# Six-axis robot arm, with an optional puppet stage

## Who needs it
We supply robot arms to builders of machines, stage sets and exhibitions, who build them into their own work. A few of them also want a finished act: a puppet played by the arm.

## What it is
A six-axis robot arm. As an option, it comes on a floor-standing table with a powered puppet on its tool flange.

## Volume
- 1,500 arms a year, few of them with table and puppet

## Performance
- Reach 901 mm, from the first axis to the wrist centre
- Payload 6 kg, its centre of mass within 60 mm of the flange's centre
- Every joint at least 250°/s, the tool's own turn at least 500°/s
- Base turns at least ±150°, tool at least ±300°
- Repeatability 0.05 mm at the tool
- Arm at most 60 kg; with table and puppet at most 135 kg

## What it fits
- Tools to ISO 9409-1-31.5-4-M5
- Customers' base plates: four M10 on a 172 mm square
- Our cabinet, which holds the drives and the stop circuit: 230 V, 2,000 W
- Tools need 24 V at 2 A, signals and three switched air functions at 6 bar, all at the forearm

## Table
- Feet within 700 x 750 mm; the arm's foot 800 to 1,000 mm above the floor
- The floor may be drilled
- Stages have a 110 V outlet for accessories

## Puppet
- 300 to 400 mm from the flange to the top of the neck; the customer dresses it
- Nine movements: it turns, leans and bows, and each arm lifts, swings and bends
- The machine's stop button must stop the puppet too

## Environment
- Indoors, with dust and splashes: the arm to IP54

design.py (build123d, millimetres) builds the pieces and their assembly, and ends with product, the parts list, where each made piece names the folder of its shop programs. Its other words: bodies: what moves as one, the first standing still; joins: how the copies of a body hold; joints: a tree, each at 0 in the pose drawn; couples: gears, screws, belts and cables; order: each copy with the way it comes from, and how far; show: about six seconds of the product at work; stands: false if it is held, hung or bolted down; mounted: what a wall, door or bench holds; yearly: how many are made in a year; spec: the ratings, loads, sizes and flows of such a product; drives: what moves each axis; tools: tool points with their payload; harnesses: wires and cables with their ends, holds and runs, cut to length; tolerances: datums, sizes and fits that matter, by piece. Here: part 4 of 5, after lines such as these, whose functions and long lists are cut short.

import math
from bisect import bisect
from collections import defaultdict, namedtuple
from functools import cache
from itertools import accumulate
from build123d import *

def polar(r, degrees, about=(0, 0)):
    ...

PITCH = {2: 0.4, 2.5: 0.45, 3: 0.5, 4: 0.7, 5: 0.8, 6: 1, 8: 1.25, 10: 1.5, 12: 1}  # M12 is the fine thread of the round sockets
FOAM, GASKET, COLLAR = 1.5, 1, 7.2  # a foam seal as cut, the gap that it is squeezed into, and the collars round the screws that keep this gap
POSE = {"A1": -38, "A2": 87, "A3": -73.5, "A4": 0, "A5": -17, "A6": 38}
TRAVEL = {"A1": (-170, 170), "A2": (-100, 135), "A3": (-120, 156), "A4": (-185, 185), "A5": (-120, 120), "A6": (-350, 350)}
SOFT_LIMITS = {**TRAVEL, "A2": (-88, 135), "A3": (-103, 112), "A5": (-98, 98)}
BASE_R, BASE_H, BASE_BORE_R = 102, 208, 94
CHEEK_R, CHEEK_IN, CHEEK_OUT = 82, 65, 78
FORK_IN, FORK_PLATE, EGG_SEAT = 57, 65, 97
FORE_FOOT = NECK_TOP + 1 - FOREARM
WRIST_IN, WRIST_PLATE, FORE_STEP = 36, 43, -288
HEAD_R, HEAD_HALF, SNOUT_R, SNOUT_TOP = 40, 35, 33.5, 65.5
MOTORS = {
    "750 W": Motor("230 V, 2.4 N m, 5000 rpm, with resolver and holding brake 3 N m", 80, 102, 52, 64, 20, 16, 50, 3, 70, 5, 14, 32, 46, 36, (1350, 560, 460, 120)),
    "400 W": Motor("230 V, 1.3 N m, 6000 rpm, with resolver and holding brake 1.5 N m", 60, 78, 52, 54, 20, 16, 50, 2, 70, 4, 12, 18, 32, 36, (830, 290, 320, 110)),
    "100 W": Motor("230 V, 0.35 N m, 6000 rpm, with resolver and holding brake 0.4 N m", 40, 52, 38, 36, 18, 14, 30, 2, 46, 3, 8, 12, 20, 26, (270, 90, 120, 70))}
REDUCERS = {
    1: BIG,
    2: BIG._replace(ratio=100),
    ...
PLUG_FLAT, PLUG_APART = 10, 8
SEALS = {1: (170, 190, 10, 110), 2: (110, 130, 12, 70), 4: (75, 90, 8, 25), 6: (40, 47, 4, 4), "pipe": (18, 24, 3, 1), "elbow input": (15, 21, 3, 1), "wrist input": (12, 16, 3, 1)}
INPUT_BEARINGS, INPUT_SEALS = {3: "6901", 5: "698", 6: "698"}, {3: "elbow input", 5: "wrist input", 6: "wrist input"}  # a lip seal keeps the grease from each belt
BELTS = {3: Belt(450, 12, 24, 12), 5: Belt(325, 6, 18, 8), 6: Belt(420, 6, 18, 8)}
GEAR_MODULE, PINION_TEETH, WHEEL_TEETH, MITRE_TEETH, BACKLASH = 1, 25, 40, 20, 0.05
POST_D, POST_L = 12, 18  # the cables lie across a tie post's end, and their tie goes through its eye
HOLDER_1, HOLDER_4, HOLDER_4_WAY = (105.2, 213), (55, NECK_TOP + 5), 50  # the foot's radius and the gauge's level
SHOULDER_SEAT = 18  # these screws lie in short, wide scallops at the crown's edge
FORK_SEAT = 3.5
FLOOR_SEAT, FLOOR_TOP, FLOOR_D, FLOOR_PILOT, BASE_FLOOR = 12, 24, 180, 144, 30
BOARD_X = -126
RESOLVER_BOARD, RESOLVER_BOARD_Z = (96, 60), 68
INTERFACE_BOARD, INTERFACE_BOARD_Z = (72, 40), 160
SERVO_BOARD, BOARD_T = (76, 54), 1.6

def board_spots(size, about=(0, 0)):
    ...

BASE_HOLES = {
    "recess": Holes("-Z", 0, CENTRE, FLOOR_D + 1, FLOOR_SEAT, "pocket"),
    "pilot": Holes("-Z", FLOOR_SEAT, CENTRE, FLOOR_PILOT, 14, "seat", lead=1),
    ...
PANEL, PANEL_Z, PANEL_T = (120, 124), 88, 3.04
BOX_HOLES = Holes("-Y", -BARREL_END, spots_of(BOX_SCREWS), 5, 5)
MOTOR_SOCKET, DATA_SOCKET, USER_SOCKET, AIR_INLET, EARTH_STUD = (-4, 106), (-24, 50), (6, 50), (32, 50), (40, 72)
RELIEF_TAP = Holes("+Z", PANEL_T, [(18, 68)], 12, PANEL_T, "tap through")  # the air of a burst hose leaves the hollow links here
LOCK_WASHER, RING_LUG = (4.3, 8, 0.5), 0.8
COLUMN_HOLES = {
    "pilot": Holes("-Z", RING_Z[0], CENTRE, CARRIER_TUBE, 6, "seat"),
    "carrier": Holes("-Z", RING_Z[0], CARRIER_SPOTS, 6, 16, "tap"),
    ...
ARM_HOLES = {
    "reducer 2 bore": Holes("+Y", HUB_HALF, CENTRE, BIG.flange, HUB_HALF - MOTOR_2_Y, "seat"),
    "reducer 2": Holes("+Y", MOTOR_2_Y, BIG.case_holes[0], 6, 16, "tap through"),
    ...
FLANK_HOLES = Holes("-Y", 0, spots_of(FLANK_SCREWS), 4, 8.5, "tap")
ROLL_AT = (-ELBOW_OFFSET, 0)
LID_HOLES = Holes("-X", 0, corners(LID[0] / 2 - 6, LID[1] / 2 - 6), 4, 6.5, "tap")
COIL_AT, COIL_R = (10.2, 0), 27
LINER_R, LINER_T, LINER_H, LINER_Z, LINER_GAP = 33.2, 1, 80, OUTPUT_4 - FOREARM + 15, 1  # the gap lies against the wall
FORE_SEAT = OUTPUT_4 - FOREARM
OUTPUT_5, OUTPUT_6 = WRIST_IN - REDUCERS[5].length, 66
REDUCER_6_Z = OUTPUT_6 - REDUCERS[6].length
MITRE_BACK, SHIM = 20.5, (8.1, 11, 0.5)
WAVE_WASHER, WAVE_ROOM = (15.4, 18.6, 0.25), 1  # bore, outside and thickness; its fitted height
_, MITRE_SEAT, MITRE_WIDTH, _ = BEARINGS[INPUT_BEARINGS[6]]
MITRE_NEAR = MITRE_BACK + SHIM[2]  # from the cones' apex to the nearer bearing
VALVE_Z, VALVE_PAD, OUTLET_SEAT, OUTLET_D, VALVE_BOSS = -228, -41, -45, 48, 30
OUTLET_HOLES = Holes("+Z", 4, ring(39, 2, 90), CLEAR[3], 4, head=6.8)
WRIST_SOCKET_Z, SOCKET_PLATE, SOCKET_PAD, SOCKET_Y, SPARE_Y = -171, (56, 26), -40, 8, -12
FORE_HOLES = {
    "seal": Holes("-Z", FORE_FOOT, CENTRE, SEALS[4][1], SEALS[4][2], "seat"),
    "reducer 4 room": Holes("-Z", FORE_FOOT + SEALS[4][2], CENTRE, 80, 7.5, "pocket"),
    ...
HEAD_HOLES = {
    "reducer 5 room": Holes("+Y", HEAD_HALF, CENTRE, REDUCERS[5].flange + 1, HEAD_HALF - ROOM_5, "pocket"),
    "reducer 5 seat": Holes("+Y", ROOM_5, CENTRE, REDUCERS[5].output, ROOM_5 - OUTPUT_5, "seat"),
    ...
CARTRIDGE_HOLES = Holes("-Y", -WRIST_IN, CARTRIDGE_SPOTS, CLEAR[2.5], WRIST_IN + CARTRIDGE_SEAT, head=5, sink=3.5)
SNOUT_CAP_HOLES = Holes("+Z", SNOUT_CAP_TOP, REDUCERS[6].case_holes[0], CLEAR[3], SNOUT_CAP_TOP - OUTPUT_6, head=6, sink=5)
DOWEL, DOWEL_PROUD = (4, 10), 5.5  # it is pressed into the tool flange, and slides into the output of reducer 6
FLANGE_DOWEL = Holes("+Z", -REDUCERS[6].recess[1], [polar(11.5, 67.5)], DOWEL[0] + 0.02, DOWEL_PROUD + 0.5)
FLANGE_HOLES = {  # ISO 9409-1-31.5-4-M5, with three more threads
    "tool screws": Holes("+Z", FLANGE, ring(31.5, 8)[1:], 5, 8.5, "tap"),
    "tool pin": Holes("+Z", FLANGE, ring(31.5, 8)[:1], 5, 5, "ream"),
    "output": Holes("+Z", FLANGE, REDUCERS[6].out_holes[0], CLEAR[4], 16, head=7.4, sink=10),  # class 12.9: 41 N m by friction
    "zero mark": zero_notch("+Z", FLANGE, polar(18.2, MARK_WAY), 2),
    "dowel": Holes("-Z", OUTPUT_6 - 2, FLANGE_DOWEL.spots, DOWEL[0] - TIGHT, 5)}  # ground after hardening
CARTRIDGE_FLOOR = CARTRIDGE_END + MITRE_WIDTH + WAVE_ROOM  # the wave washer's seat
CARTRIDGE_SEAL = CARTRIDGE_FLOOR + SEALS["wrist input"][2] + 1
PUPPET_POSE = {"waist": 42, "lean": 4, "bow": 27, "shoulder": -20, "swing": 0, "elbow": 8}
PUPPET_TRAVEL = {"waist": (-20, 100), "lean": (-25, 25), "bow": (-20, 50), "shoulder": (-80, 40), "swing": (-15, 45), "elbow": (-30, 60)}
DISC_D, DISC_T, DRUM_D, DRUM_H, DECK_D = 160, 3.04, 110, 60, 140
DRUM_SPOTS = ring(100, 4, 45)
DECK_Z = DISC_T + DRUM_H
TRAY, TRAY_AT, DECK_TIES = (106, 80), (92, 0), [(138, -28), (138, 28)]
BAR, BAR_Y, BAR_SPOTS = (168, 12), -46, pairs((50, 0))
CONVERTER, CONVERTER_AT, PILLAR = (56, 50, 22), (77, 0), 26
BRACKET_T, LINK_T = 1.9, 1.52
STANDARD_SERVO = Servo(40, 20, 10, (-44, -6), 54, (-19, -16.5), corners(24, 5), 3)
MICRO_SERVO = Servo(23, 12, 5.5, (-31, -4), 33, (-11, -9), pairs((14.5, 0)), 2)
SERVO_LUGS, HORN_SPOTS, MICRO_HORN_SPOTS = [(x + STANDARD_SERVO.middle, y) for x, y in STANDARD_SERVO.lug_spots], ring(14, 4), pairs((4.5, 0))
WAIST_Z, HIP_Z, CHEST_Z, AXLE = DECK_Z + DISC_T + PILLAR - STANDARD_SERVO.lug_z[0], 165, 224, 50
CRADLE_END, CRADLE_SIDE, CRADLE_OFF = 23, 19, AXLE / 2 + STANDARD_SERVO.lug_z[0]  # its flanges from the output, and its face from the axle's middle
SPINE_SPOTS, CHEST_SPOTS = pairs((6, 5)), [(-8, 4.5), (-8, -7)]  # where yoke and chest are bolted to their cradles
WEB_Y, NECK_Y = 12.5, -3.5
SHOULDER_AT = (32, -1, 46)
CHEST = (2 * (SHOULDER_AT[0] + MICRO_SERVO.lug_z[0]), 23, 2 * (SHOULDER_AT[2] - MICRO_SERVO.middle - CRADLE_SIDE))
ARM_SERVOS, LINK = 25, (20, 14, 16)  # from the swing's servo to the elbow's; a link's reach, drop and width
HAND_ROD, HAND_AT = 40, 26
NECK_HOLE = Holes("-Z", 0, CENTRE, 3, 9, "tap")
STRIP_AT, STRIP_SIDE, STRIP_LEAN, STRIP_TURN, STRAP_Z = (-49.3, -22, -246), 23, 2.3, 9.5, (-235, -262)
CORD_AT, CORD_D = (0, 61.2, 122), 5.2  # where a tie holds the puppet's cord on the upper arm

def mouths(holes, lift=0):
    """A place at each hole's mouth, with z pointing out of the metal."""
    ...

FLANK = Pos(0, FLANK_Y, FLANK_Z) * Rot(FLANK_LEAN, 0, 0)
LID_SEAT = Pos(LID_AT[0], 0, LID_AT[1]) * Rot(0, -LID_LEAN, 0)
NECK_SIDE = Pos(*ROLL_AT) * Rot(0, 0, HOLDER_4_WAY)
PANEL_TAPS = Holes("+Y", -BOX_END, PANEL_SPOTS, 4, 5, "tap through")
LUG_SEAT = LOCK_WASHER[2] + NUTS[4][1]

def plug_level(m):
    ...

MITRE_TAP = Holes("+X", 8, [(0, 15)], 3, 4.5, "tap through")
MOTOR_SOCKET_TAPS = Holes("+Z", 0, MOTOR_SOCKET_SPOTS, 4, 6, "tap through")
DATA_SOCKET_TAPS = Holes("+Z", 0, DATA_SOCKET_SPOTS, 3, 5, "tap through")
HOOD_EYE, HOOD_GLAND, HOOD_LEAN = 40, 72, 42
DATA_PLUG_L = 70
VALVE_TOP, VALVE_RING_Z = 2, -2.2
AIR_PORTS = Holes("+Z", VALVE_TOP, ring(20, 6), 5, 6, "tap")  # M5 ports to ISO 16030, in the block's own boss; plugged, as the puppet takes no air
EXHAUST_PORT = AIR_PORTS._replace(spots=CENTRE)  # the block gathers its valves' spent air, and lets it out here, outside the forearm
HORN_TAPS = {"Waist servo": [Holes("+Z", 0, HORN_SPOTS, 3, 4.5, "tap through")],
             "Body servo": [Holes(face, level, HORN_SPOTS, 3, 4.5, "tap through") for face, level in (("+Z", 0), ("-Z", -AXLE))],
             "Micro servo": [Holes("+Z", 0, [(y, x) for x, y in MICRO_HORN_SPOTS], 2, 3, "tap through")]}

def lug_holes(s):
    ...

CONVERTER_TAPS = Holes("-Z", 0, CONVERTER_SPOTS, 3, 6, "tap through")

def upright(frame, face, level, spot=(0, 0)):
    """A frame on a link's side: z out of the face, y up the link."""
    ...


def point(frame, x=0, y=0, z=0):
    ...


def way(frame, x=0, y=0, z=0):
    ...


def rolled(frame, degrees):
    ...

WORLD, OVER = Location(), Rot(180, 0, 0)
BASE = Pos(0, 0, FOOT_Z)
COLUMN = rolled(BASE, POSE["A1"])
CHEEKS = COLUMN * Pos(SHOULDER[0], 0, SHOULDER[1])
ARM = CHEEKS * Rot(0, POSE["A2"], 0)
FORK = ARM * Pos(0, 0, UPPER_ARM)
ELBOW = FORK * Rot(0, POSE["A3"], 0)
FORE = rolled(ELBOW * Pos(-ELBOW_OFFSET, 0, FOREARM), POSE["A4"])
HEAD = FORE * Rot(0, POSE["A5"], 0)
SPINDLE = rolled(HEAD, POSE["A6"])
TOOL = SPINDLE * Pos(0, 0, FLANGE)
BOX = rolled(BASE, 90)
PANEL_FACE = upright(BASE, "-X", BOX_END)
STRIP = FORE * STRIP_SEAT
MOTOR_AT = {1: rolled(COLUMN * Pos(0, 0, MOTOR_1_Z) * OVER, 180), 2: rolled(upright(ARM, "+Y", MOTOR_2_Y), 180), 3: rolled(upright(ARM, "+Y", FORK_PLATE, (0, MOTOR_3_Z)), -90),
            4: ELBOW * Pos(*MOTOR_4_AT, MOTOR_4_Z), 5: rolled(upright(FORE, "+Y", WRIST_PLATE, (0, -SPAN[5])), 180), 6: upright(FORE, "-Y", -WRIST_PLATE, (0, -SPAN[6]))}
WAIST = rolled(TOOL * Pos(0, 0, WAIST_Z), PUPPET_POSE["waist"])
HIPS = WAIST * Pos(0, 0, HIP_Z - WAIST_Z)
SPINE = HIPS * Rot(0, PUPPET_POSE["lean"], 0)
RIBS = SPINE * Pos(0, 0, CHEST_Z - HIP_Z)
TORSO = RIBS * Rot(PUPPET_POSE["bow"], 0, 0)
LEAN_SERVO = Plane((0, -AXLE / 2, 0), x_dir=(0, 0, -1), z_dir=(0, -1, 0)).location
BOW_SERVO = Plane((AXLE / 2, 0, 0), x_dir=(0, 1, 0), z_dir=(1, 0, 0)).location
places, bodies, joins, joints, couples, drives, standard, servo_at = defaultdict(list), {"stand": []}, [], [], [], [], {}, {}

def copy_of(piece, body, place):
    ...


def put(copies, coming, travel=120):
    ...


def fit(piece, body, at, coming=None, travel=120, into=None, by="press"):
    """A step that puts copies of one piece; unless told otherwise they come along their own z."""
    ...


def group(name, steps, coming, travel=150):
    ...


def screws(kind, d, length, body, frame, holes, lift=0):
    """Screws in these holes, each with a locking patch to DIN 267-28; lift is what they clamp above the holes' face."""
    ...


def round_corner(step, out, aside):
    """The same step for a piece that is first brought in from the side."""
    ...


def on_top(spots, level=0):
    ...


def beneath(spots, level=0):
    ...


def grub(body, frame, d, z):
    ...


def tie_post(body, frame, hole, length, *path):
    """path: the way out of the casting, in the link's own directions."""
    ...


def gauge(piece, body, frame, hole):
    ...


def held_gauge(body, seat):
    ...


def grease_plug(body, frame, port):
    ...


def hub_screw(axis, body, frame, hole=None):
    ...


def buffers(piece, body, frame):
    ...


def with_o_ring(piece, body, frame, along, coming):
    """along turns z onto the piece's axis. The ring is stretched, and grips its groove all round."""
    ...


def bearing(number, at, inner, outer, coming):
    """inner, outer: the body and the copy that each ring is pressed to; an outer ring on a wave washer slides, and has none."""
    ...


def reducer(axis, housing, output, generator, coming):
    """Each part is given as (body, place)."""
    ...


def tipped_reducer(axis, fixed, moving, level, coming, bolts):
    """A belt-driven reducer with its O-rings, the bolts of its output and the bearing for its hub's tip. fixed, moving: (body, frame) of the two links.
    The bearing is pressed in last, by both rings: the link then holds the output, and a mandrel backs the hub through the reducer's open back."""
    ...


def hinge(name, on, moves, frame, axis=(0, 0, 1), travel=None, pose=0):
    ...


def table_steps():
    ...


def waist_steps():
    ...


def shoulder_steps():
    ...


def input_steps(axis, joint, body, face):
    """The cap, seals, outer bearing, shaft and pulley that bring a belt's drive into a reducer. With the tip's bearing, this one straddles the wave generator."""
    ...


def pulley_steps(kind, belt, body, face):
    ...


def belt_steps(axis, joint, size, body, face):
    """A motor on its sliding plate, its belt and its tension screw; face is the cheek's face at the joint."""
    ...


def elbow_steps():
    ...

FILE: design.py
def wrist_steps():
    left, right, up, down = way(FORE, y=1), way(FORE, y=-1), way(HEAD, z=1), way(HEAD, z=-1)
    stem, cross, nose = rolled(HEAD, -90), rolled(upright(HEAD, "-Y", 0), 180 / MITRE_TEETH), Pos(0, 0, OUTPUT_6)
    hinge("shaft 6", "wrist", "shaft 6", stem * Pos(0, 0, 30))
    hinge("input 6", "wrist", "input 6", cross * Pos(0, 0, 40))
    stem_parts = [fit("Mitre output shaft", "shaft 6", stem),
                  bearing(INPUT_BEARINGS[6], HEAD * Pos(0, 0, MITRE_NEAR), ("shaft 6", "Mitre output shaft-1"), ("wrist", None), down),
                  bearing(INPUT_BEARINGS[6], HEAD * Pos(0, 0, REDUCER_6_Z - MITRE_WIDTH), ("shaft 6", "Mitre output shaft-1"), ("wrist", "Wrist head-1"), up)]
    flange = [fit("Tool flange", "flange", SPINDLE), fit("Dowel 4x10", "flange", SPINDLE * nose * mouths(FLANGE_DOWEL, -DOWEL_PROUD)[0], down, into="Tool flange-1")]
    head = [
        fit("Wrist head", "wrist", HEAD),
        *tipped_reducer(5, ("forearm", FORE), ("wrist", HEAD), OUTPUT_5, left, screws("Cap", 3, 35, "wrist", HEAD, HEAD_HOLES["reducer 5"])),
        grease_plug("wrist", HEAD, HEAD_HOLES["grease port"]),
        fit("Wave washer", "wrist", HEAD * Pos(0, 0, MITRE_NEAR - WAVE_ROOM)),
        *group("mitre shaft", stem_parts, up),
        *(round_corner(fit(piece, "shaft 6", stem * Pos(0, 0, z), down), 12.5, way(HEAD, y=-80)) for piece, z in (("Mesh shim", MITRE_BACK), ("Mitre gear", 0))),
        grub("shaft 6", stem, 8, MITRE_TAP.spots[0][1]),
        reducer(6, ("wrist", HEAD * nose), ("flange", SPINDLE * nose), ("shaft 6", stem * nose), up),
        hub_screw(6, "shaft 6", stem * nose),
        *group("tool flange", flange, up),
        screws("Cap", 4, 14, "flange", SPINDLE, FLANGE_HOLES["output"]),
        *group("snout cap", [fit("Snout cap", "wrist", HEAD), fit("Lip seal 6", "wrist", HEAD * nose * Pos(0, 0, 4.5) * OVER, down, into="Snout cap-1")], up),
        screws("Cap", 3, 35, "wrist", HEAD, SNOUT_CAP_HOLES)]
    cartridge = [
        *with_o_ring("Mitre cartridge", "wrist", HEAD, Rot(-90, 0, 0), left),
        fit("Lip seal wrist input", "wrist", upright(HEAD, "+Y", CARTRIDGE_SEAL - SEALS["wrist input"][2]), right, into="Mitre cartridge-1"),
        bearing(INPUT_BEARINGS[6], upright(HEAD, "-Y", -MITRE_NEAR), ("input 6", "Mitre input shaft-1"), ("wrist", "Mitre cartridge-1"), left),
        fit("Mitre input shaft", "input 6", cross, right),
        fit("Wave washer", "wrist", upright(HEAD, "-Y", CARTRIDGE_FLOOR)),
        bearing(INPUT_BEARINGS[6], upright(HEAD, "-Y", CARTRIDGE_FLOOR - WAVE_ROOM), ("input 6", "Mitre input shaft-1"), ("wrist", None), right),
        fit("Mesh shim", "input 6", cross * Pos(0, 0, MITRE_BACK), left),
        fit("Mitre gear", "input 6", cross, left),
        grub("input 6", cross, 8, MITRE_TAP.spots[0][1])]
    face_5, face_6, outlet = upright(FORE, "+Y", WRIST_PLATE), upright(FORE, "-Y", -WRIST_PLATE), rolled(upright(FORE, "-X", OUTLET_SEAT, (0, VALVE_Z)), 180)
    sockets, driver_holes = rolled(upright(FORE, "-X", OUTLET_SEAT, (0, WRIST_SOCKET_Z)), 180), FORE_HOLES["driver holes"].spots
    joins.append(["Cable pipe-1", "Forearm-1", "snap"])
    forearm = [
        fit("Forearm", "forearm", FORE),
        fit("Lip seal 4", "forearm", FORE * Pos(0, 0, FORE_FOOT), way(FORE, z=-1), into="Forearm-1"),
        {"put": [copy_of("Cable pipe", "forearm", FORE)], "path": [way(FORE, z=182), way(FORE, y=90)]}]
    return [
        *group("forearm", forearm, way(FORE, z=1)),
        {**screws("Cap", 5, 20, "forearm", FORE, FORE_HOLES["reducer 4"]._replace(face="+Z"), 10), "travel": 360},
        fit("Access plug", "forearm", [FORE * Pos(x, y, -65 if abs(x) > 1 else -59) for x, y in driver_holes], into="Forearm-1"),
        *held_gauge("elbow", upright(ELBOW * NECK_SIDE, "+X", HOLDER_4[0], (0, HOLDER_4[1]))),
        *buffers("Forearm", "forearm", FORE),
        {"group": "valves", "steps": [fit("Valve block", "forearm", outlet), fit("O-ring 27x1.5", "forearm", outlet * Pos(0, 0, VALVE_RING_Z), travel=20)]},
        {"put": ["@valves"], "path": [way(FORE, x=8), way(FORE, x=24, z=-9), way(FORE, y=-100)]},
        fit("Air outlet plate", "forearm", outlet),
        screws("Countersunk", 3, 16, "forearm", outlet, OUTLET_HOLES),
        fit("Port plug", "forearm", [outlet * mouth for mouth in mouths(AIR_PORTS)], travel=10),
        fit("Exhaust silencer", "forearm", outlet * mouths(EXHAUST_PORT)[0], travel=10),
        fit("Socket plate", "forearm", sockets),
        screws("Button", 3, 8, "forearm", FORE, FORE_HOLES["socket plate"], PANEL_T),
        fit("User socket", "forearm", sockets * Pos(SOCKET_Y, 0, PANEL_T)),
        fit("Blanking cap", "forearm", sockets * Pos(SPARE_Y, 0, PANEL_T)),
        *tie_post("forearm", FORE, FORE_HOLES["tie post"], 16, (-20, 5, -35), (0, -80, 0)),
        *group("wrist head", head, way(FORE, z=1)),
        gauge("Medium gauge cartridge", "forearm", FORE, FORE_HOLES["gauge"]),
        *input_steps(5, "Wrist", "forearm", face_5),
        screws("Cap", 3, 12, "forearm", FORE, FORE_HOLES["reducer 5"]),
        *group("mitre cartridge", cartridge, right),
        screws("Cap", 2.5, 10, "wrist", HEAD, CARTRIDGE_HOLES),
        bearing("6809", upright(HEAD, "-Y", -WRIST_IN), ("wrist", "Mitre cartridge-1"), ("forearm", "Forearm-1"), right),
        fit("Snap ring", "wrist", upright(HEAD, "-Y", -WRIST_PLATE), travel=20, into="Mitre cartridge-1", by="snap"),
        *pulley_steps("Plain pulley", BELTS[6], "input 6", cross * Pos(0, 0, WRIST_PLATE)),
        *belt_steps(5, "Wrist", "100 W", "forearm", face_5),  # both belts are set to 36 N a span: this one sounds 180 Hz, the longer one 130 Hz
        *belt_steps(6, "Wrist", "100 W", "forearm", face_6),
        {"put": [copy_of("Coil liner", "forearm", FORE * Pos(*COIL_AT, LINER_Z))], "in_place": "wound"}]  # fed in through the window, and round the laid coil


def rear_steps():
    out, back = way(PANEL_FACE, z=1), way(PANEL_FACE, z=-1)
    power, data, outside = PANEL_FACE * Pos(*MOTOR_SOCKET), PANEL_FACE * Pos(*DATA_SOCKET), PANEL_FACE * Pos(0, 0, PANEL_T)
    panel = [
        fit("Connector panel", "stand", PANEL_FACE),
        fit("Motor socket", "stand", power, back), screws("Button", 4, 8, "stand", power, MOTOR_SOCKET_TAPS, PANEL_T),
        fit("Data socket", "stand", data, back), screws("Button", 3, 8, "stand", data, DATA_SOCKET_TAPS, PANEL_T),
        fit("User socket", "stand", outside * Pos(*USER_SOCKET)), fit("Air inlet", "stand", outside * Pos(*AIR_INLET)),
        fit("Bulkhead nut", "stand", [PANEL_FACE * Pos(*spot) * OVER for spot in (USER_SOCKET, AIR_INLET)]),
        fit("Relief valve", "stand", PANEL_FACE * mouths(RELIEF_TAP)[0]),
        fit("Earth stud", "stand", outside * Pos(*EARTH_STUD, 11))]
    # On each side one nut holds the stud; the second, like the base's earth screw, goes on only with its ring lug
    for side in (outside * Pos(*EARTH_STUD), PANEL_FACE * Pos(*EARTH_STUD) * OVER):
        panel += [fit(piece, "stand", side * Pos(0, 0, z + lift)) for z in (0, LUG_SEAT + RING_LUG) for piece, lift in (("Lock washer M4", 0), ("Nut M4", LOCK_WASHER[2]))]
    return [
        fit("Resolver board", "stand", upright(BASE, "-X", BOARD_X, (0, RESOLVER_BOARD_Z))),
        fit("Interface board", "stand", upright(BASE, "-X", BOARD_X, (0, INTERFACE_BOARD_Z))),
        screws("Button", 3, 8, "stand", BASE, BASE_HOLES["board screws"], BOARD_T),
        fit("Lock washer M4", "stand", BASE * mouths(BASE_HOLES["earth"], RING_LUG)[0]), fit("Earth screw", "stand", BASE * mouths(BASE_HOLES["earth"], RING_LUG + LOCK_WASHER[2])[0]),
        fit("Rear box seal", "stand", BOX, out), fit("Rear box", "stand", BOX, out),
        screws("Cap", 4, 12, "stand", BASE, BASE_HOLES["box screws"], BOX_HOLES.depth),
        fit("Panel seal", "stand", PANEL_FACE), *group("panel", panel, out), screws("Button", 4, 8, "stand", BOX, PANEL_TAPS, PANEL_T),
        fit("Data plug", "stand", data, into="Data socket-1"), fit("Motor plug", "stand", power, into="Motor socket-1")]  # plugged and latched


def cover_steps():
    left, right = way(ARM, y=1), way(ARM, y=-1)
    steps = [
        fit("Shoulder cover seal", "column", COLUMN, left), fit("Left shoulder cover", "column", COLUMN, left),
        screws("Cap", 4, 25, "column", COLUMN, COLUMN_HOLES["left cover"], SHOULDER_SEAT),
        fit("Shoulder cover seal", "column", COLUMN * Pos(0, -2 * CHEEK_OUT - FOAM), right), fit("Right shoulder cover", "column", COLUMN, right),
        screws("Cap", 4, 25, "column", COLUMN, COLUMN_HOLES["right cover"], SHOULDER_SEAT),
        fit("Belt cover seal", "upper arm", ARM, left), fit("Belt cover", "upper arm", ARM, left),
        screws("Cap", 4, 8, "upper arm", ARM, ARM_HOLES["belt cover"], 3),
        *(fit(piece, "upper arm", ARM * FLANK, way(ARM * FLANK, y=-1)) for piece in ("Cable cover seal", "Cable cover")),
        screws("Button", 4, 10, "upper arm", ARM * FLANK, FLANK_HOLES, 3),
        *(fit(piece, "upper arm", FORK * Pos(0, -EGG_SEAT, 0), right) for piece in ("Elbow cover seal", "Elbow cover")),
        screws("Button", 4, 10, "upper arm", ARM, ARM_HOLES["elbow cover"], 3),
        *(round_corner(fit(piece, "elbow", upright(ELBOW * LID_SEAT, "-X", 0)), 20, way(ARM, x=-120, z=-30)) for piece in ("Elbow lid seal", "Elbow lid")),
        round_corner(screws("Button", 4, 8, "elbow", ELBOW * LID_SEAT, LID_HOLES, PANEL_T), 20, way(ARM, x=-120, z=-30))]
    for cover, side, taps in (("Left fork cover", FORE, "left cover"), ("Fork cover", rolled(FORE, 180), "right cover")):
        steps += [fit(f"{cover} seal", "forearm", side, way(side, y=1)), fit(cover, "forearm", side, way(side, y=1)),
                  screws("Button", 4, 10, "forearm", FORE, FORE_HOLES[taps], FORK_SEAT)]
    return steps


def servo(name, kind, case, horn, coming, pose, sign=1):
    """case, horn: (body, place). The part that stands nearer the flange carries the joint."""
    copies = [copy_of(f"{kind} case", *case), copy_of(f"{kind} horn", *horn)]
    on, moves = (case[0], horn[0]) if horn[0] == name else (horn[0], case[0])
    hinge(name, on, moves, case[1], (0, 0, sign), PUPPET_TRAVEL[pose], PUPPET_POSE[pose])
    stall = 0.5 if kind == "Micro servo" else 2
    drives.append({"joint": name, "by": copies, "rated": round(stall / 3, 2), "peak": stall, "speed": 400})
    servo_at[name] = (copies[0], case[1], kind)
    return put(copies, coming)


def lug_seat(s, case):
    """Where a bracket's window lies under a servo's lugs."""
    return case * Pos(s.middle, 0, s.lug_z[0]) * OVER


def lug_bolts(s, body, case, sheet):
    """Screws through a servo's lugs and a bracket of this thickness, with their nuts."""
    nuts = [rolled(lug_seat(s, case) * Pos(*spot, sheet), 90) for spot in s.lug_spots]
    return [screws("Cap" if s.screw == 2 else "Button", s.screw, 2 * s.screw + 2, body, case, lug_holes(s)), fit(f"Nut M{s.screw}", body, nuts, travel=8)]


def cradle_bolts(body, seat, spots, sheet):
    """Up through a cradle's flange and the bracket that stands on it."""
    return [screws("Button", 3, 8, body, seat, beneath(spots, -BRACKET_T)),
            round_corner(fit("Nut M3", body, [seat * Pos(*spot, sheet) for spot in spots]), 6, way(seat, y=-60))]


def puppet_arm_steps(hand, side):
    shoulder, upper, lower = (f"{hand} {part}" for part in ("shoulder", "arm", "hand"))
    reach, drop, _ = LINK
    root = TORSO * Pos(side * SHOULDER_AT[0], *SHOULDER_AT[1:])
    fixed, raised = (rolled(root * Rot(turn, 0, 0), 90 - 90 * side) for turn in (0, PUPPET_POSE["shoulder"]))
    pivot = raised * Pos(reach, 0, drop - LINK_T)
    swung = rolled(pivot, -side * PUPPET_POSE["swing"])
    elbow = swung * Pos(ARM_SERVOS, 0)
    bent = rolled(elbow, -side * PUPPET_POSE["elbow"])
    inner, outer = pivot * Pos(0, 0, LINK_T) * Rot(0, 180, 0), bent * Pos(0, 0, LINK_T) * OVER
    first, between, second = (rolled(swung * Pos(ARM_SERVOS * k / 2, 0), 90 * side) for k in range(3))
    wrist, outward, (horn_taps,) = outer * Pos(reach, 0, drop) * Rot(0, 90, 0), Rot(0, 90, 0), HORN_TAPS["Micro servo"]
    link, rod_step = fit("Arm link", lower, outer), fit("Hand rod", lower, wrist * Pos(0, 0, HAND_ROD - 4.5))
    forearm = [link, rod_step, fit("Nut M3", lower, wrist), fit("Nut M3", lower, wrist * Pos(0, 0, -LINK_T) * OVER),
               fit("Puppet hand", lower, rolled(wrist * Pos(0, 0, HAND_AT), -25 * side), into=rod_step["put"][0], by="glue")]
    arm = [fit("Arm plate", upper, lug_seat(MICRO_SERVO, between)),
           servo(upper, "Micro servo", (upper, first), (shoulder, pivot), way(swung, z=1), "swing", -side), *lug_bolts(MICRO_SERVO, upper, first, LINK_T),
           servo(lower, "Micro servo", (upper, second), (lower, bent), way(swung, z=1), "elbow", -side), *lug_bolts(MICRO_SERVO, upper, second, LINK_T)]
    bolts, nuts = lug_bolts(MICRO_SERVO, "chest", fixed * outward, LINK_T)
    return [
        servo(shoulder, "Micro servo", ("chest", fixed * outward), (shoulder, raised * outward), way(fixed, x=1), "shoulder", side),
        bolts, round_corner(nuts, 4, way(TORSO, y=-60)),
        fit("Arm link", shoulder, inner, way(raised, x=1)), screws("Cap", 2, 4, shoulder, raised * outward, horn_taps, LINK_T),
        *group(upper, arm, way(pivot, z=-1), 30), screws("Cap", 2, 4, shoulder, pivot, horn_taps, LINK_T),
        *group(lower, forearm, way(bent, z=1)), screws("Cap", 2, 4, lower, bent, horn_taps, LINK_T)]


def puppet_steps():
    deck, down = TOOL * Pos(0, 0, DECK_Z), way(TOOL, z=-1)
    tray = deck * Pos(*CONVERTER_AT, DISC_T)
    horns, posts = HORN_TAPS["Body servo"], board_spots(SERVO_BOARD)
    bar, feet, case = TOOL * Pos(0, BAR_Y, -DISC_T), rolled(deck * Pos(0, 0, DISC_T), 180), rolled(TOOL * Pos(0, 0, WAIST_Z), 180)
    stage = [
        fit("Puppet deck", "flange", deck),
        fit("Pillar", "flange", [feet * Pos(*spot) for spot in SERVO_LUGS]), screws("Button", 3, 8, "flange", feet, beneath(SERVO_LUGS, -DISC_T)),
        servo("waist", "Waist servo", ("flange", case), ("waist", WAIST), way(TOOL, z=1), "waist"), screws("Button", 3, 8, "flange", case, lug_holes(STANDARD_SERVO)),
        fit("Converter", "flange", tray), screws("Button", 3, 8, "flange", tray, CONVERTER_TAPS, DISC_T),
        fit("Pillar", "flange", [tray * Pos(*spot) for spot in posts]), screws("Button", 3, 8, "flange", tray, beneath(posts, -DISC_T)),
        fit("Servo board", "flange", tray * Pos(0, 0, PILLAR)), screws("Button", 3, 8, "flange", tray, on_top(posts, PILLAR + BOARD_T))]
    plinth = [
        fit("Puppet disc", "flange", TOOL), fit("Puppet drum", "flange", TOOL * Pos(0, 0, DISC_T)), screws("Button", 4, 10, "flange", TOOL, beneath(DRUM_SPOTS)),
        fit("Puppet bar", "flange", bar, down), screws("Button", 4, 10, "flange", bar, beneath(BAR_SPOTS)),
        fit("Nut M4", "flange", [bar * Pos(*spot, 2 * DISC_T) for spot in BAR_SPOTS])]
    neck, yoke, lean, bow = TORSO * Pos(0, NECK_Y, CRADLE_SIDE + CHEST[2]), SPINE * Pos(0, 0, CRADLE_END), SPINE * LEAN_SERVO, TORSO * BOW_SERVO
    chest = [
        fit("Chest bracket", "chest", upright(TORSO, "-Y", WEB_Y, (0, CRADLE_SIDE + CHEST[2] / 2))),
        fit("Neck peg", "chest", neck), screws("Button", 3, 8, "chest", neck, NECK_HOLE, LINK_T),
        fit("Servo cradle", "chest", lug_seat(STANDARD_SERVO, bow), way(TORSO, z=-1)), *cradle_bolts("chest", TORSO * Pos(0, 0, CRADLE_SIDE), CHEST_SPOTS, LINK_T),
        servo("chest", "Body servo", ("chest", bow), ("spine", RIBS * BOW_SERVO), way(bow, z=1), "bow"), *lug_bolts(STANDARD_SERVO, "chest", bow, BRACKET_T)]
    spine = [
        fit("Servo cradle", "spine", lug_seat(STANDARD_SERVO, lean)), fit("Spine yoke", "spine", yoke), *cradle_bolts("spine", yoke, SPINE_SPOTS, BRACKET_T),
        servo("spine", "Body servo", ("spine", lean), ("waist", HIPS * LEAN_SERVO), way(lean, z=1), "lean", -1), *lug_bolts(STANDARD_SERVO, "spine", lean, BRACKET_T)]
    return [
        *group("plinth", plinth, way(TOOL, z=1)), screws("Cap", 5, 10, "flange", TOOL, on_top(FLANGE_HOLES["tool screws"].spots[::2], DISC_T)),
        *group("stage", stage, way(TOOL, z=1)), screws("Button", 4, 10, "flange", deck, on_top(DRUM_SPOTS, DISC_T)),
        fit("Hip yoke", "waist", rolled(WAIST, 90)), screws("Button", 3, 6, "waist", WAIST, horns[0], BRACKET_T),
        *group("spine", spine, way(WAIST, z=1)),
        *(screws("Button", 3, 6, "waist", HIPS * LEAN_SERVO, holes, BRACKET_T) for holes in horns),
        *group("chest", chest, way(SPINE, z=1)),
        *(screws("Button", 3, 6, "spine", RIBS * BOW_SERVO, holes, BRACKET_T) for holes in horns),
        *puppet_arm_steps("left", 1), *puppet_arm_steps("right", -1),
        fit("Strip pad", "forearm", STRIP), fit("Terminal strip", "forearm", STRIP, into="Strip pad-1", by="glue"),
        {"put": [copy_of(strap, "forearm", FORE) for strap in ("Upper cable tie", "Lower cable tie")], "in_place": "tied"},
        {"put": [copy_of("Arm cable tie", "upper arm", ARM)], "in_place": "tied"}]


# Each axis: the links, its frame and direction, its motor, rated and peak torque, speed
AXES = {"A1": ("stand", "column", BASE * Pos(0, 0, FLOOR_TOP), (0, 0, 1), "750 W", 1, 150, 395, 360), "A2": ("column", "upper arm", ARM, (0, 1, 0), "750 W", 2, 178, 433, 300),
        "A3": ("upper arm", "elbow", ELBOW, (0, 1, 0), "400 W", 1, 80, 178, 360), "A4": ("elbow", "forearm", FORE * Pos(0, 0, FORE_SEAT), (0, 0, 1), "100 W", 1, 22, 55, 381),
        "A5": ("forearm", "wrist", HEAD, (0, 1, 0), "100 W", 2, 22, 50, 388), "A6": ("wrist", "flange", HEAD * Pos(0, 0, OUTPUT_6), (0, 0, 1), "100 W", 3, 11, 23, 615)}
for axis_name, (link_below, link_above, axis_frame, direction, motor_size, count, rated, peak, speed) in AXES.items():
    hinge(axis_name, link_below, link_above, axis_frame, direction, TRAVEL[axis_name], POSE[axis_name])
    drives.append({"joint": axis_name, "by": [f"Motor {motor_size} {part}-{count}" for part in ("stator", "rotor")], "rated": rated, "peak": peak, "speed": speed, "brake": True,
                   "soft_limits": [limit - POSE[axis_name] for limit in SOFT_LIMITS[axis_name]]})
drives[-1]["with"] = "A5"  # belt 6 runs past the wrist's hinge

order = table_steps() + waist_steps() + shoulder_steps() + elbow_steps() + wrist_steps() + rear_steps() + cover_steps() + puppet_steps()
joins += [[f"{strap} cable tie-1", held, "tie"] for strap in ("Upper", "Lower") for held in ("Forearm-1", "Terminal strip-1")] + [["Arm cable tie-1", "Upper arm-1", "tie"]]
couples += [
    *({"follows": shaft_name, "drive": f"A{k}", "ratio": sign * REDUCERS[k].ratio, "between": [f"Reducer {k} wave generator-1", f"Reducer {k} flexspline-1"], "unit": True}
      for k, shaft_name, sign in ((1, "motor 1", -1), (2, "motor 2", 1), (3, "input 3", -1), (4, "input 4", -1), (5, "input 5", -1), (6, "shaft 6", -1))),
    {"follows": "motor 3", "drive": "input 3", "between": ["Pulley 24-1", "Plain pulley 24-1"], "belt": "Belt 3-1"},
    {"follows": "motor 4", "drive": "input 4", "ratio": -WHEEL_TEETH / PINION_TEETH, "between": ["Roll pinion-1", "Roll wheel-1"]},
    {"follows": "motor 5", "drive": "input 5", "between": ["Pulley 18-1", "Plain pulley 18-1"], "belt": "Belt 5-1"},
    {"follows": "input 6", "drive": "shaft 6", "ratio": -1, "between": ["Mitre gear-2", "Mitre gear-1"]},
    {"follows": "motor 6", "drive": "input 6", "between": ["Pulley 18-2", "Plain pulley 18-2"], "belt": "Belt 6-1"}]


# ---------------------------------------------------------------- wiring

DATA_NETS, LINK_NETS = ["+24V_IN", "GND", "RS485_A", "RS485_B"], ["GND", "OUT1", "OUT2", "OUT3"]
VALVE_NETS, USER_NETS = ["+24V_VALVES", "VALVE1", "VALVE2", "VALVE3"], ["+24V_FUSED", "GND", "USER1", "USER2", "USER3", "USER4"]
TOOL_NETS, CONTROL_NETS = ["+24V_TOOL", *USER_NETS[1:4]], USER_NETS[:4]  # USER1 and USER2 are a twisted pair, for RS-485


def resolver_nets(axis):
    """Three twisted pairs, and the screen's drain wire, which the board's screws earth."""
    return ["EXC+", "EXC-", f"SIN{axis}_P", f"SIN{axis}_N", f"COS{axis}_P", f"COS{axis}_N", "SCREEN"]


def servo_nets(k):
    return ["GND", f"+7V4_{k}", f"PWM{k}"]


def end(copy, by, frame, at, out, row=None, **more):
    return {"on": copy, "by": by, "at": point(frame, *at), "out": way(frame, *out), **({"row": way(frame, *row)} if row else {}), **more}


def hold(frame, at, along, **more):
    return {**more, "at": point(frame, *at), "along": way(frame, *along)}


def tied(piece, number, above, sense=1, **more):
    """A hold over a tie mount or tie post."""
    return hold(places[piece][number - 1], (0, 0, above), (0, sense, 0), tie=f"{piece}-{number}", **more)


def taped(copy, frame, at, along):
    return hold(frame, at, along, by="tape", on=copy)


def led(frame, *spots):
    return [point(frame, *spot) for spot in spots]


def cable(kind, d, start, finish, nets, colours, amps, first=(1, 1)):
    cores = [[net, str(k + first[0]), str(k + first[1]), colour, amps] for k, (net, colour) in enumerate(zip(nets, colours))]
    return {"kind": kind, "d": d, "from": start, "to": finish, "cores": cores}


def coil(about, radius, z0, z1, start, sweep):
    count = abs(sweep) // 45
    return [(*polar(radius, start + sweep * k / count, about), z0 + (z1 - z0) * k / count) for k in range(count + 1)]


def spiral(frame, *turns):
    """Round a pitch axis, through places given as (radius, degrees, y)."""
    return led(frame, *((polar(r, a)[0], y, polar(r, a)[1]) for r, a, y in turns))


def on_floor(y, d):
    return {"by": "open", "at": [-460, y, d / 2], "out": [0.6, 0, 0.8]}


def braided(*via):
    return {"via": list(via), "cover": "braid"}

X, Y, Z = (1, 0, 0), (0, 1, 0), (0, 0, 1)
BACK, NUMBERED = (0, 0, -1), "number on the sleeve"
CORES = ["white", "brown", "green", "yellow", "grey", "pink", "black"]
PHASES = {"750 W": (0.5, 3.2, 3.2), "400 W": (0.34, 2.8, 1.9), "100 W": (0.2, 2.4, 0.7)}  # mm2; the four cores together, across; amps


def motor_ends(axes):
    ends = {}
    for k in axes:
        size, count = AXES[f"A{k}"][4:6]
        cap = f"Motor {size} resolver-{count}"
        for name, side, housing in ((f"M{k}", 1, "Micro-Fit 2x3"), (f"R{k}", -1, "Micro-Fit 2x4")):
            ends[name] = end(cap, housing, MOTOR_AT[k], (PLUG_FLAT, side * PLUG_APART, plug_level(MOTORS[size])), X, Y, keyed=NUMBERED, after=cap, fitted_in_place=k > 4)
    return ends


def motor_cables(k, start, finish, first):
    """Fine PTFE wires: phases and earth are laid up as a quad, and the brake's as a pair."""
    section, across, amps = PHASES[AXES[f"A{k}"][4]]
    nets, brake = [*(f"A{k} {phase}" for phase in "UVW"), "PE"], [f"A{k} BRAKE{sign}" for sign in "+-"]
    return [cable(f"4x{section} PTFE robot cable 600 V, twisted quad without jacket", across, start, finish, nets, ("brown", "black", "grey", "green-yellow"), amps, first),
            cable("2x0.14 PTFE robot cable 600 V, twisted pair without jacket", 1.7, start, finish, brake, ("red", "blue"), 0.3, [pin + 4 for pin in first])]


def twisted_pairs(kind, d, start, finish, nets, amps, first):
    """Three loose pairs of fine PTFE wire, which bear far more flexing than one jacketed cable; the last takes any seventh net."""
    return [cable(kind, d, start, finish, nets[a:b], CORES[a:b], amps, [pin + a for pin in first]) for a, b in ((0, 2), (2, 4), (4, 7))]


def resolver_pairs(k, start, finish, first=(1, 1)):
    """At each plug a solder sleeve joins the three screens to one drain wire."""
    return twisted_pairs("2x0.08 screened robot cable, twisted pair", 1.8, start, finish, resolver_nets(k), 0.02, first)


def valve_cable(start, finish):
    return cable("4x0.14 PTFE robot cable, twisted quad without jacket", 2.1, start, finish, VALVE_NETS, CORES, 0.07)


def service_cables(user, air, first):
    """Each is given by its two ends."""
    return [*twisted_pairs("2x0.2 robot cable, twisted pair without jacket", 2, *user, USER_NETS, 2, first), {"kind": "PU hose 4x2.5", "d": 4, "from": air[0], "to": air[1]}]


# The arm's and the wrist's cable sets part behind the cable cover: each plug pair, and its place across the arm
PARTING, PARTING_Z = {"motor link": ("Micro-Fit 2x9", -20, -44), "service link": ("Micro-Fit 2x5", 0, -38), "air link": ("fitting", 0, -56), "resolver link": ("Micro-Fit 2x11", 20, -44)}, 250


def parting_ends(other, sense):
    return {name: {"by": by, "mates": f"{other}.{name}", "body": "upper arm", "at": point(ARM, x, y, PARTING_Z), "out": way(ARM, z=sense), "row": way(ARM, y=1), "after": "Interface board-1"}
            for name, (by, x, y) in PARTING.items()}


def arm_harness():
    """It is tied to the carrier on the bench and to the base as the column is lowered; then one end is led out to the rear box, and the other through the shoulder."""
    contacts = {str(k + 1): point(PANEL_FACE, MOTOR_SOCKET[0] + 7 * (k // 6 - 2.5), MOTOR_SOCKET[1] + 5 * (k % 6 - 2.5), -12) for k in range(36)}
    ends = {
        "power": end("Motor socket-1", "spring", PANEL_FACE, (*MOTOR_SOCKET, -12), BACK, pins=contacts),
        "air": end("Air inlet-1", "fitting", PANEL_FACE, (*AIR_INLET, PANEL_T - 14), BACK),
        "valve outputs": {"board": "Interface board-1", "ref": "J2", "keyed": NUMBERED}, "user out": {"board": "Interface board-1", "ref": "J4"},
        **{f"X{k}": {"board": "Resolver board-1", "ref": f"J{k}", "keyed": NUMBERED} for k in range(1, 7)}, **motor_ends((1, 2, 3)), **parting_ends("Wrist", -1)}
    cables = [valve_cable("valve outputs", "service link"), *service_cables(("user out", "service link"), ("air", "air link"), (1, 5))]
    for k in (1, 2, 3):
        cables += motor_cables(k, "power", f"M{k}", (6 * k - 5, 1)) + motor_cables(k + 3, "power", "motor link", (6 * k + 13, 6 * k - 5))
        cables += resolver_pairs(k, f"X{k}", f"R{k}") + resolver_pairs(k + 3, f"X{k + 3}", "resolver link", (1, 7 * k - 6))
    holds = {
        "resolvers": hold(BASE, (-158, 0, 108), Z), "box": hold(BASE, (-128, 14, 120), (1, 0.35, 0)),
        "base": tied("Tie mount", 2, 15.2, -1, after="Lip seal 1-1"), "carrier": tied("Tie mount", 1, 15.2, -1, after="Motor 750 W stator-1"),
        "column": hold(COLUMN, (-62, -24, 238), (0.4, 0, 1)), "cheek": tied("Tie mount", 3, 15),
        "hub": tied("Tie post", 1, POST_L + 7, -1), "arm": hold(ARM, (0, -34, 175), Z)}
    # The waist's loop rolls between the base's floor and the carrier's flange.
    waist_loop = [(*polar(80, a), z) for a, z in ((80, 45), (50, 44), (20, 44), (-10, 47), (-35, 68), (-45, 105), (-35, 142), (-10, 163), (20, 166), (50, 166), (80, 166))]
    # Behind the right shoulder cover, one full turn opens and closes like a clock spring.
    shoulder_spiral = spiral(CHEEKS, (58, -55, -95), *((54, a, -98) for a in range(-15, 151, 40)), (51, 185, -102), (46, 225, -105), (39, 265, -103), (33, 305, -93))
    runs = [
        ["power", 75, "box"], ["air", 130, *led(BASE, (-174, -30, 62), (-172, -15, 100)), "box"],
        ["valve outputs", 58, *led(BASE, (-152, 4, 136)), "box"], ["user out", 67, *led(BASE, (-154, -6, 136)), "box"],
        *([f"X{k}", length, "resolvers"] for k, length in enumerate((48, 39, 34, 34, 39, 48), 1)), ["resolvers", 38, "box"],
        braided("box", 162, *led(BASE, (-100, 28, 118), (*polar(88, 150), 102), (*polar(86, 140), 76), (*polar(85, 127), 53)), "base"),
        braided("base", 495, *led(BASE, *waist_loop), "carrier"),
        braided("carrier", 125, *led(COLUMN, (*polar(72, 180), 169), (*polar(72, 198), 195)), "column"),
        *([name, length, *led(COLUMN, (-38, y, 185), (-25, y, 235), (-35, y - 10, 270)), "column"] for name, length, y in (("M1", 180, 8), ("R1", 175, -8))),
        braided("column", 140, *led(COLUMN, (-44, -45, 268), (-30, -72, 274), (-10, -90, 284)), "cheek"),
        braided("cheek", 430, *shoulder_spiral, *led(ARM, (6, -66, 31), (0, -46, 39)), "hub"),
        *([name, length, *led(ARM, (42, -48, z + 12), (36, -40, 60), (30, -28, 92), (12, -30, 100), (2, -36, 82)), "hub"] for name, length, z in (("M2", 195, -8), ("R2", 180, 8))),
        braided("hub", 117, "arm"), *([name, 102, *led(ARM, (x, -16, 235)), "arm"] for name, x in (("M3", -8), ("R3", 8))), *(["arm", length, name] for name, length in zip(PARTING, (75, 70, 85, 75)))]
    return {"name": "Arm", "after": "Interface board-1", "ends": ends, "holds": holds, "runs": runs, "cables": cables}


def wrist_harness():
    """It is tied into the elbow on the bench; one end is threaded up the pipe of axis 4 and then gets its housings, and the other goes out through the trunnion."""
    ends = {
        "valves": end("Valve block-1", "JST PH 4", FORE, (-27.5, -12, VALVE_Z + 22), Z, X, after="Valve block-1"),
        "valve air": end("Valve block-1", "fitting", FORE, (-35.5, -2, VALVE_Z + 24), Z, after="Valve block-1"),
        "wrist socket": end("User socket-1", "solder", FORE, (SOCKET_PAD, SOCKET_Y, WRIST_SOCKET_Z), X, Y, pitch=1.5, after="User socket-1"),
        **motor_ends((4, 5, 6)), **parting_ends("Arm", 1)}
    cables = [valve_cable("service link", "valves"), *service_cables(("service link", "wrist socket"), ("air link", "valve air"), (5, 1))]
    for place, k in enumerate((4, 5, 6)):
        cables += motor_cables(k, "motor link", f"M{k}", (6 * place + 1, 1))
        cables += resolver_pairs(k, "resolver link", f"R{k}", (7 * place + 1, 1))
    holds = {
        "flank": hold(ARM, (6, -62, 330), (0, -0.4, 1)), "fork": tied("Tie mount", 4, 14), "elbow": tied("Tie post", 2, POST_L + 6, after="Motor 100 W stator-1"),
        "forearm": tied("Tie post", 3, POST_L + 5.2, -1, after="Medium gauge cartridge-2"), "valve": hold(FORE, (-30, -10, -170), BACK)}
    # Half a turn behind the elbow cover and a bow inside the elbow share the travel of axis 3 with the stretch through the trunnion.
    elbow_spiral = [*spiral(FORK, (45, 180, -82), (44, 130, -92), (34, 80, -90), (20, 30, -72)), *spiral(ELBOW, (20, -85, -47), (36, -120, -29), (48, -152, -20))]
    # Loose, greased leads twist with axis 4 along the pipe, and in one open turn above it, inside the liner.
    wrist_coil = [(0, 0, -284), (-6, 0, -270), *coil(COIL_AT, COIL_R, -255, -225, 225, 315)]
    runs = [
        *([name, length, "flank"] for name, length in zip(PARTING, (85, 80, 85, 85))), braided("flank", 64, "fork"),
        braided("fork", 300, *elbow_spiral, "elbow"),
        *([name, 175, *led(ELBOW, (50, y, 6), (42, y / 2 - 20, 28), (15, -39.5, 40), (-15, -39.5, 40), (-40, -30, 28)), "elbow"] for name, y in (("M4", -8), ("R4", -24))),
        ["elbow", 418, *led(ELBOW, (-41, -9, 30), (*ROLL_AT, 58), (*ROLL_AT, 95), (*ROLL_AT, 128)), *led(FORE, *wrist_coil), "forearm"],
        *([name, length, *led(FORE, (32, y, z)), "forearm"] for name, length, y, z in (("M5", 85, -18, -138), ("R5", 105, -18, -122), ("M6", 72, 10, -152), ("R6", 72, 8, -163))),
        ["forearm", 145, *led(FORE, (27, -4, -150), (10, 4, -141.5), (-12, 6, -141.5), (-22, 8, -155)), "wrist socket"],
        ["forearm", 145, *led(FORE, (27, -16, -150), (10, -18, -140), (-12, -18, -140), (-28, -15, -150)), "valve"], ["valve", 35, "valves"], ["valve", 37, "valve air"]]
    return {"name": "Wrist", "after": "Belt 6-1", "ends": ends, "holds": holds, "runs": runs, "cables": cables}


def lead(name, ends, run, one, holds={}, after=None):
    """A harness that is a single cable."""
    return {"name": name, **({"after": after} if after else {}), "ends": dict(zip("ab", ends)), "holds": holds, "runs": [["a", *run, "b"]], "cables": [one]}


def ready_made(kind, d, amps):
    return {"kind": kind, "d": d, "from": "a", "to": "b", "amps": amps}


def box_harnesses():
    data, tool = (end("Data socket-1", "spring", PANEL_FACE * Pos(*DATA_SOCKET), (0, row, -10), BACK, X, pitch=3) for row in (-4, 4))
    user = end("User socket-2", "solder", PANEL_FACE, (*USER_SOCKET, PANEL_T - 8), BACK, X, pitch=2)
    bond = {"a": end("Earth stud-1", "ring M4", PANEL_FACE, (*EARTH_STUD, -LUG_SEAT), Y, BACK),
            "b": end("Earth screw-1", "ring M4", BASE, (BOARD_X, *BASE_HOLES["earth"].spots[0]), BACK, (-1, 0, 0))}
    resolver, interface = ({ref: {"board": f"{board} board-1", "ref": ref, "keyed": NUMBERED} for ref in refs} for board, refs in (("Resolver", ("J7", "J8")), ("Interface", ("J1", "J3", "J5"))))
    return [
        lead("Data", (data, resolver["J7"]), [130, *led(BASE, (-165, 15, 42), (-158, -25, 50))], cable("4x0.25 screened cable", 4, "a", "b", DATA_NETS, CORES, 0.7), after="Interface board-1"),
        lead("Board link", (resolver["J8"], interface["J1"]), [130, *led(BASE, (-155, 46, 92), (-155, 38, 135))], cable("4x0.2 cable", 3.5, "a", "b", LINK_NETS, CORES, 0.01), after="Interface board-1"),
        {"name": "Tool supply", "after": "Interface board-1", "ends": {"a": tool, "b": interface["J5"]}, "runs": [{"via": ["a", 165, *led(BASE, (-180, 32, 70), (-176, 38, 120), (-168, 10, 160)), "b"], "cover": "twisted"}],
         "wires": [[net, f"a.{pin}", f"b.{pin}", f"0.75 mm2 flex {colour}", 2] for pin, (net, colour) in enumerate(zip(TOOL_NETS, ("red", "blue", "green", "yellow")), 1)]},
        # Both user sockets are pinned alike; contact 1 of the panel's stays empty, so that no supply gets past the fuse.
        lead("User signals", (user, interface["J3"]), [175, *led(BASE, (-182, -12, 58), (-168, -42, 95), (-155, -38, 148))], cable("5x0.2 cable", 3.5, "a", "b", USER_NETS[1:], CORES, 0.1, (2, 1)), after="Interface board-1"),
        {"name": "Earth bond", "after": "Earth screw-1", "ends": bond, "runs": [["a", 140, *led(BASE, (-192, -44, 105), (-168, -54, 100), (-156, -58, 62), (-140, -58, 48)), "b"]],
         "wires": [["PE", "a.1", "b.1", "2.5 mm2 flex green-yellow"]]}]


def cabinet_harnesses():
    """They drop behind the table and go on to the controller."""
    gland = PANEL_FACE * Pos(*MOTOR_SOCKET, HOOD_EYE) * Rot(90 - HOOD_LEAN, 0, 0)
    power = end("Motor socket-1", "heavy-duty", gland, (0, 0, HOOD_GLAND), Z, drawn="Motor plug-1", amps=10)
    data = end("Data socket-1", "heavy-duty", PANEL_FACE, (*DATA_SOCKET, DATA_PLUG_L), Z, drawn="Data plug-1", amps=10)
    stud = end("Earth stud-1", "ring M4", PANEL_FACE, (*EARTH_STUD, PANEL_T + LUG_SEAT), (0.5, -1, 0), Z)
    return [
        lead("Motor cable", (power, on_floor(0, 18)), [965, [-332, 0, 831], [-350, 0, 747], [-373, 0, 540], [-400, 0, 200]], ready_made("36x0.75 motor cable", 18, 3.2)),
        lead("Data cable", (data, on_floor(30, 8)), [1000, [-335, 24, 890], [-377, 24, 749], [-392, 26, 540], [-410, 30, 200]], ready_made("8x0.75 screened data cable, four twisted pairs", 8, 2)),
        {"name": "Earth lead", "ends": {"a": stud, "b": on_floor(-25, 4)}, "wires": [["PE", "a.1", "b.1", "4 mm2 flex green-yellow"]],
         "runs": [["a", 1090, [-235, -52, 918], [-299, -40, 924], [-337, -40, 904], [-355, -30, 846], [-362, -18, 760], [-385, -18, 540], [-410, -22, 200], "b"]]}]


def puppet_cord():
    """It brings 12 V from the adapter at the stage's outlet, and is taped and tied up the arm's left side to the strip, with a loop at each axis."""
    # The loop at the elbow lies beside the arm, not over it, so that axes 3 and 4 keep their range
    holds = {"forearm": taped("Left fork cover-1", FORE, (-8, 63.2, -205), (-1, 0, -0.8)), "elbow": taped("Belt cover-1", FORK, (0, 113.2, 0), (1, 0, 0.2)),
             "arm": hold(ARM, CORD_AT, BACK, by="Arm cable tie-1"), "shoulder": taped("Left shoulder cover-1", CHEEKS, (0, 125.2, 0), (-1, 0, -0.8)),
             "base": taped("Base-1", BASE, (*polar(BASE_R + 3.2, 110), 130), (0.6, 0.2, -1))}
    run = [222, *led(FORE, (-62, 52, -215), (-35, 66, -165), (10, 64, -150), (20, 64, -178)), "forearm",
           540, *led(ELBOW, (-90, 58, 175), (-150, 25, 150), (-225, 10, 115), (-200, 70, 80)), *led(FORK, (-95, 100, -85), (-45, 114, -18)), "elbow",
           398, *led(FORK, (25, 114, 2), (40, 112, -18), (36, 111, -45), (18, 108, -90), (16, 92, -180), (10, 74, -240)), "arm",
           205, *led(ARM, (-4, 76, 96), (-20, 112, 86), (-30, 130, 55), (-22, 128, 26)), "shoulder",
           560, *led(COLUMN, (-25, 122, 360), (-65, 118, 345)), *led(BASE, (-60, 125, 325), (-140, 80, 280), (-150, 70, 220), (-90, 92, 190)), "base",
           1275, *led(BASE, (-25, 108, 85), (-70, 105, 50), (-160, 88, 55), (-260, 65, 45)), [-360, 50, 800], [-400, 50, 540], [-420, 55, 200]]
    start = end("Terminal strip-1", "mould", STRIP, (STRIP_SIDE, -20, 17), X)
    return lead("Puppet cord", (start, on_floor(60, CORD_D)), run, ready_made("2x0.75 robot cable 300 V", CORD_D, 4), holds)


def puppet_harnesses():
    """12 V goes from the strip to the puppet, commands and stop from the user socket; the slack for the wrist lies under the tray."""
    tray = TOOL * Pos(*CONVERTER_AT, DECK_Z + DISC_T)
    inlet = end("Converter-1", "barrel", tray, (CONVERTER[0] / 2, -12, 11), X)
    outlet = end("Converter-1", "lead", tray, (0, CONVERTER[1] / 2, 11), Y, X, pitch=5)
    ties = [hold(TOOL, (*spot, DECK_Z - 4), X, tie="Puppet deck-1") for spot in DECK_TIES]
    tapes = [taped("Wrist head-1", HEAD, (0, side * (SNOUT_R + 2.2), 60), (1, 0, 0.3)) for side in (-1, 1)]
    ends = {name: end(copy, "lead", frame, *LEAD_OUTLETS["shoulder" if "shoulder" in name else kind], pitch=1.2) for name, (copy, frame, kind) in servo_at.items()}
    runs, wires = [{"via": ["deck", 125, *led(TOOL, (-19, -58, 100), (15, -48, 132)), "fan"], "cover": "ties"}], []
    for k, (name, (length, *spots)) in enumerate(SERVO_LOOPS.items(), 1):
        ends[f"J{k}"] = {"board": "Servo board-1", "ref": f"J{k}", "keyed": "number on the plug"}
        runs += [{"via": [name, length, *led(TOOL, *spots), "deck"], "cover": "bonded"}, {"via": ["fan", 50 + 5 * k, *led(TOOL, (45 + 6 * k, -22, 136)), f"J{k}"], "cover": "bonded"}]
        wires += [[net, f"{name}.{pin}", f"J{k}.{pin}", f"AWG24 {colour}", 0.7] for pin, (net, colour) in enumerate(zip(servo_nets(k), ("brown", "red", "orange")), 1)]
    return [
        # Both leads hang in wide loops, long enough for the whole range of axis 6
        # Tape on both sides of axis 5 keeps the slack out of the fork
        lead("Supply lead", (end("Terminal strip-1", "mould", STRIP, (0, 42, 24), Z), inlet),
             [304, *led(FORE, (-98, -34, -291), (-95, -42, -263), (-96, -52, -218), (-62, -62, -163), (-26, -65, -99)), "wrist",
              145, *led(FORE, (0, -68, 10), (-14, -55, 46)), "nose", 520, *led(TOOL, (30, -50, -20), (90, -55, -8), *coil((128, -30), 33, 15, 50, -90, 270)), "tray",
              110, *led(TOOL, (168, -32, 54), (182, -22, 68), (165, -10, 82))],
             ready_made("2x0.75 robot cable", 4, 4), {"wrist": taped("Fork cover-1", FORE, (-4, -62.3, -32), (0.5, 0, 1)), "nose": tapes[0], "tray": ties[0]}),
        lead("Control lead", (end("User socket-1", "M12 6", places["User socket"][0], (0, 0, 13), Z, exit=way(FORE, 0, 0.6, 0.8)), {"board": "Servo board-1", "ref": "J11"}),
             [195, *led(FORE, (-55, 58, -112), (-20, 65, -80)), "wrist",
              145, *led(FORE, (0, 68, 10), (-14, 55, 46)), "nose", 570, *led(TOOL, (60, 25, -20), (100, 40, -8), *coil((128, 30), 33, 15, 50, 90, -270)), "tray",
              185, *led(TOOL, (166, 28, 64), (178, 27, 88), (155, 24, 118), (115, 22, 132))],
             cable("4x0.25 black robot cable, two twisted pairs", 4, "a", "b", CONTROL_NETS, CORES, 0.05), {"wrist": taped("Left fork cover-1", FORE, (4, 62.3, -32), (0.3, 0, 1)), "nose": tapes[1], "tray": ties[1]}),
        {"name": "Servo supply", "ends": {"a": outlet, "b": {"board": "Servo board-1", "ref": "J10"}}, "runs": [["a", 52, *led(tray, (0, 48, 22)), "b"]],
         "wires": [["+7V4_IN", "a.1", "b.1", "AWG18 silicone red", 5], ["GND", "a.2", "b.2", "AWG18 silicone black", 5]]},
        {"name": "Servo leads", "ends": ends, "runs": runs, "wires": wires,
         "holds": {"deck": taped("Puppet deck-1", TOOL, (*polar(DECK_D / 2 + 5, 240), DECK_Z + 1.5), Z), "fan": hold(TOOL, (38, -38, 143), (1, 0.5, 0))}}]


# Where a lead leaves its servo (place, way out, row); its length, and where it is led on its way to the deck
LEAD_OUTLETS = {"Waist servo": ((30, 0, -34), X, Y), "Body servo": ((30, 0, -AXLE / 2), X, Z), "Micro servo": ((6.5, 0, -31), BACK, X), "shoulder": ((17, 0, -26), X, Z)}
SERVO_LOOPS = {
    "waist": [195, (-60, -10, 80), (-85, -40, 55), (-65, -62, 22)],
    "spine": [245, (-25, -20, 126), (-62, -50, 100), (-75, -68, 45), (-52, -74, 22)],
    "chest": [380, (-35, 35, 235), (-48, -25, 165), (-72, -55, 95), (-88, -66, 40), (-60, -72, 12)],
    "left shoulder": [380, (26, -22, 228), (0, -38, 200), (-48, -44, 150), (-68, -66, 88), (-68, -82, 35), (-48, -80, 18)],
    "left arm": [425, (55, 35, 205), (10, 50, 150), (-60, 10, 110), (-90, -45, 50), (-62, -66, 14)],
    "left hand": [480, (70, 48, 195), (20, 58, 140), (-65, 15, 100), (-98, -45, 45), (-66, -70, 6)],
    "right shoulder": [440, (14, -32, 228), (-18, -44, 205), (-50, -50, 150), (-76, -70, 90), (-80, -84, 20), (-52, -84, -20), (-36, -80, 15)],
    "right arm": [425, (-28, -48, 225), (-50, -55, 160), (-85, -68, 90), (-98, -72, 30), (-66, -76, -2)],
    "right hand": [395, (-52, -70, 205), (-51, -70, 151), (-83, -70, 97), (-104, -70, 49), (-97, -70, 11), (-64, -76, -7)]}

# Supply rails, from the cabinet, which holds the drivers, the brake outputs and the stop circuit:
#   motors     325 V link; 3.2 A (A1, A2), 1.9 A (A3), 0.7 A (A4 to A6) a phase, three times that at peak: motor cable, motor socket, Arm and Wrist harnesses M1 to M6
#   brakes     24 V, 0.3 A each, opened by the cabinet and shut by its stop button: the same way
#   logic      24 V, 0.7 A, and RS-485: data cable, data socket, resolver board J7, which makes 5 V and 3.3 V
#   resolvers  excited and read by the resolver board J1 to J6: Arm and Wrist harnesses R1 to R6
#   tool       24 V from a 10 A supply of its own, which the stop circuit cuts, and a second RS-485 pair, on four more cores of the data cable: data socket, Tool supply, interface board J5
#   user socket  2 A of the tool rail, behind the interface board's 3 A fuse: J4, Arm and Wrist harnesses
#   valves     24 V behind a further 0.2 A resettable fuse: J2, Arm and Wrist harnesses
# The puppet has its own: double-insulated, current-limited adapter 110 V to 12 V 5 A at the stage's outlet, 12 V cord, terminal strip, converter 7.4 V 8 A, servo board J1 to J9, each behind a resettable fuse, servo leads.
#   Its poses come over the second pair, and its servos have power only while the tool rail has: user socket, Control lead, servo board J11
harnesses = [arm_harness(), wrist_harness(), *box_harnesses(), *cabinet_harnesses(), puppet_cord(), *puppet_harnesses()]


# ---------------------------------------------------------------- the list of pieces

def made(material, finish, *names):
    return {name: {"folder": name.lower().replace(" ", "_"), "material": material, "finish": finish} for name in names}


def bought(name, finish, grams, *taps, stud=None, **more):
    """taps: its tapped holes; stud: (diameter, from z, to z) of an outside thread."""
    threads = [{"male": False, "d": h.d, "pitch": PITCH[h.d], "from": point(mouth), "to": point(mouth, z=-h.depth)} for h in taps for mouth in mouths(h)]
    if stud:
        threads.append({"male": True, "d": stud[0], "pitch": PITCH[stud[0]], "from": [0, 0, stud[1]], "to": [0, 0, stud[2]]})
    return {"bought": name, "finish": finish, "grams": grams, **({"threads": threads} if threads else {}), **more}


BLACK = "#17191e paint"
pieces = {
    **made("aluminium A356", BLACK, "Base", "Column", "Upper arm", "Elbow housing", "Forearm", "Wrist head", "Rear box"),  # castings are sent out for their T6 treatment
    **made("aluminium A356", "aluminium", "Motor carrier"),
    **made("PC-ABS", "#17191e plastic", "Left shoulder cover", "Right shoulder cover", "Belt cover", "Elbow cover", "Cable cover", "Fork cover", "Left fork cover"),
    **made("foam", "black foam", "Belt cover seal", "Fork cover seal", "Shoulder cover seal", "Elbow cover seal", "Cable cover seal", "Rear box seal", "Panel seal",
           "Left fork cover seal", "Elbow lid seal", "Strip pad"),  # closed-cell EPDM
    **made("aluminium 6061-T6", "aluminium", "Output cap", "Motor adapter", "Shoulder trunnion", "Elbow trunnion", "Bearing plate", "Elbow input cap", "Wrist input cap",
           "Mitre cartridge", "Air outlet plate", "Tension block", "Tie post"),
    **made("aluminium 6061-T6", "black anodised", "Snout cap", "Gauge holder"),
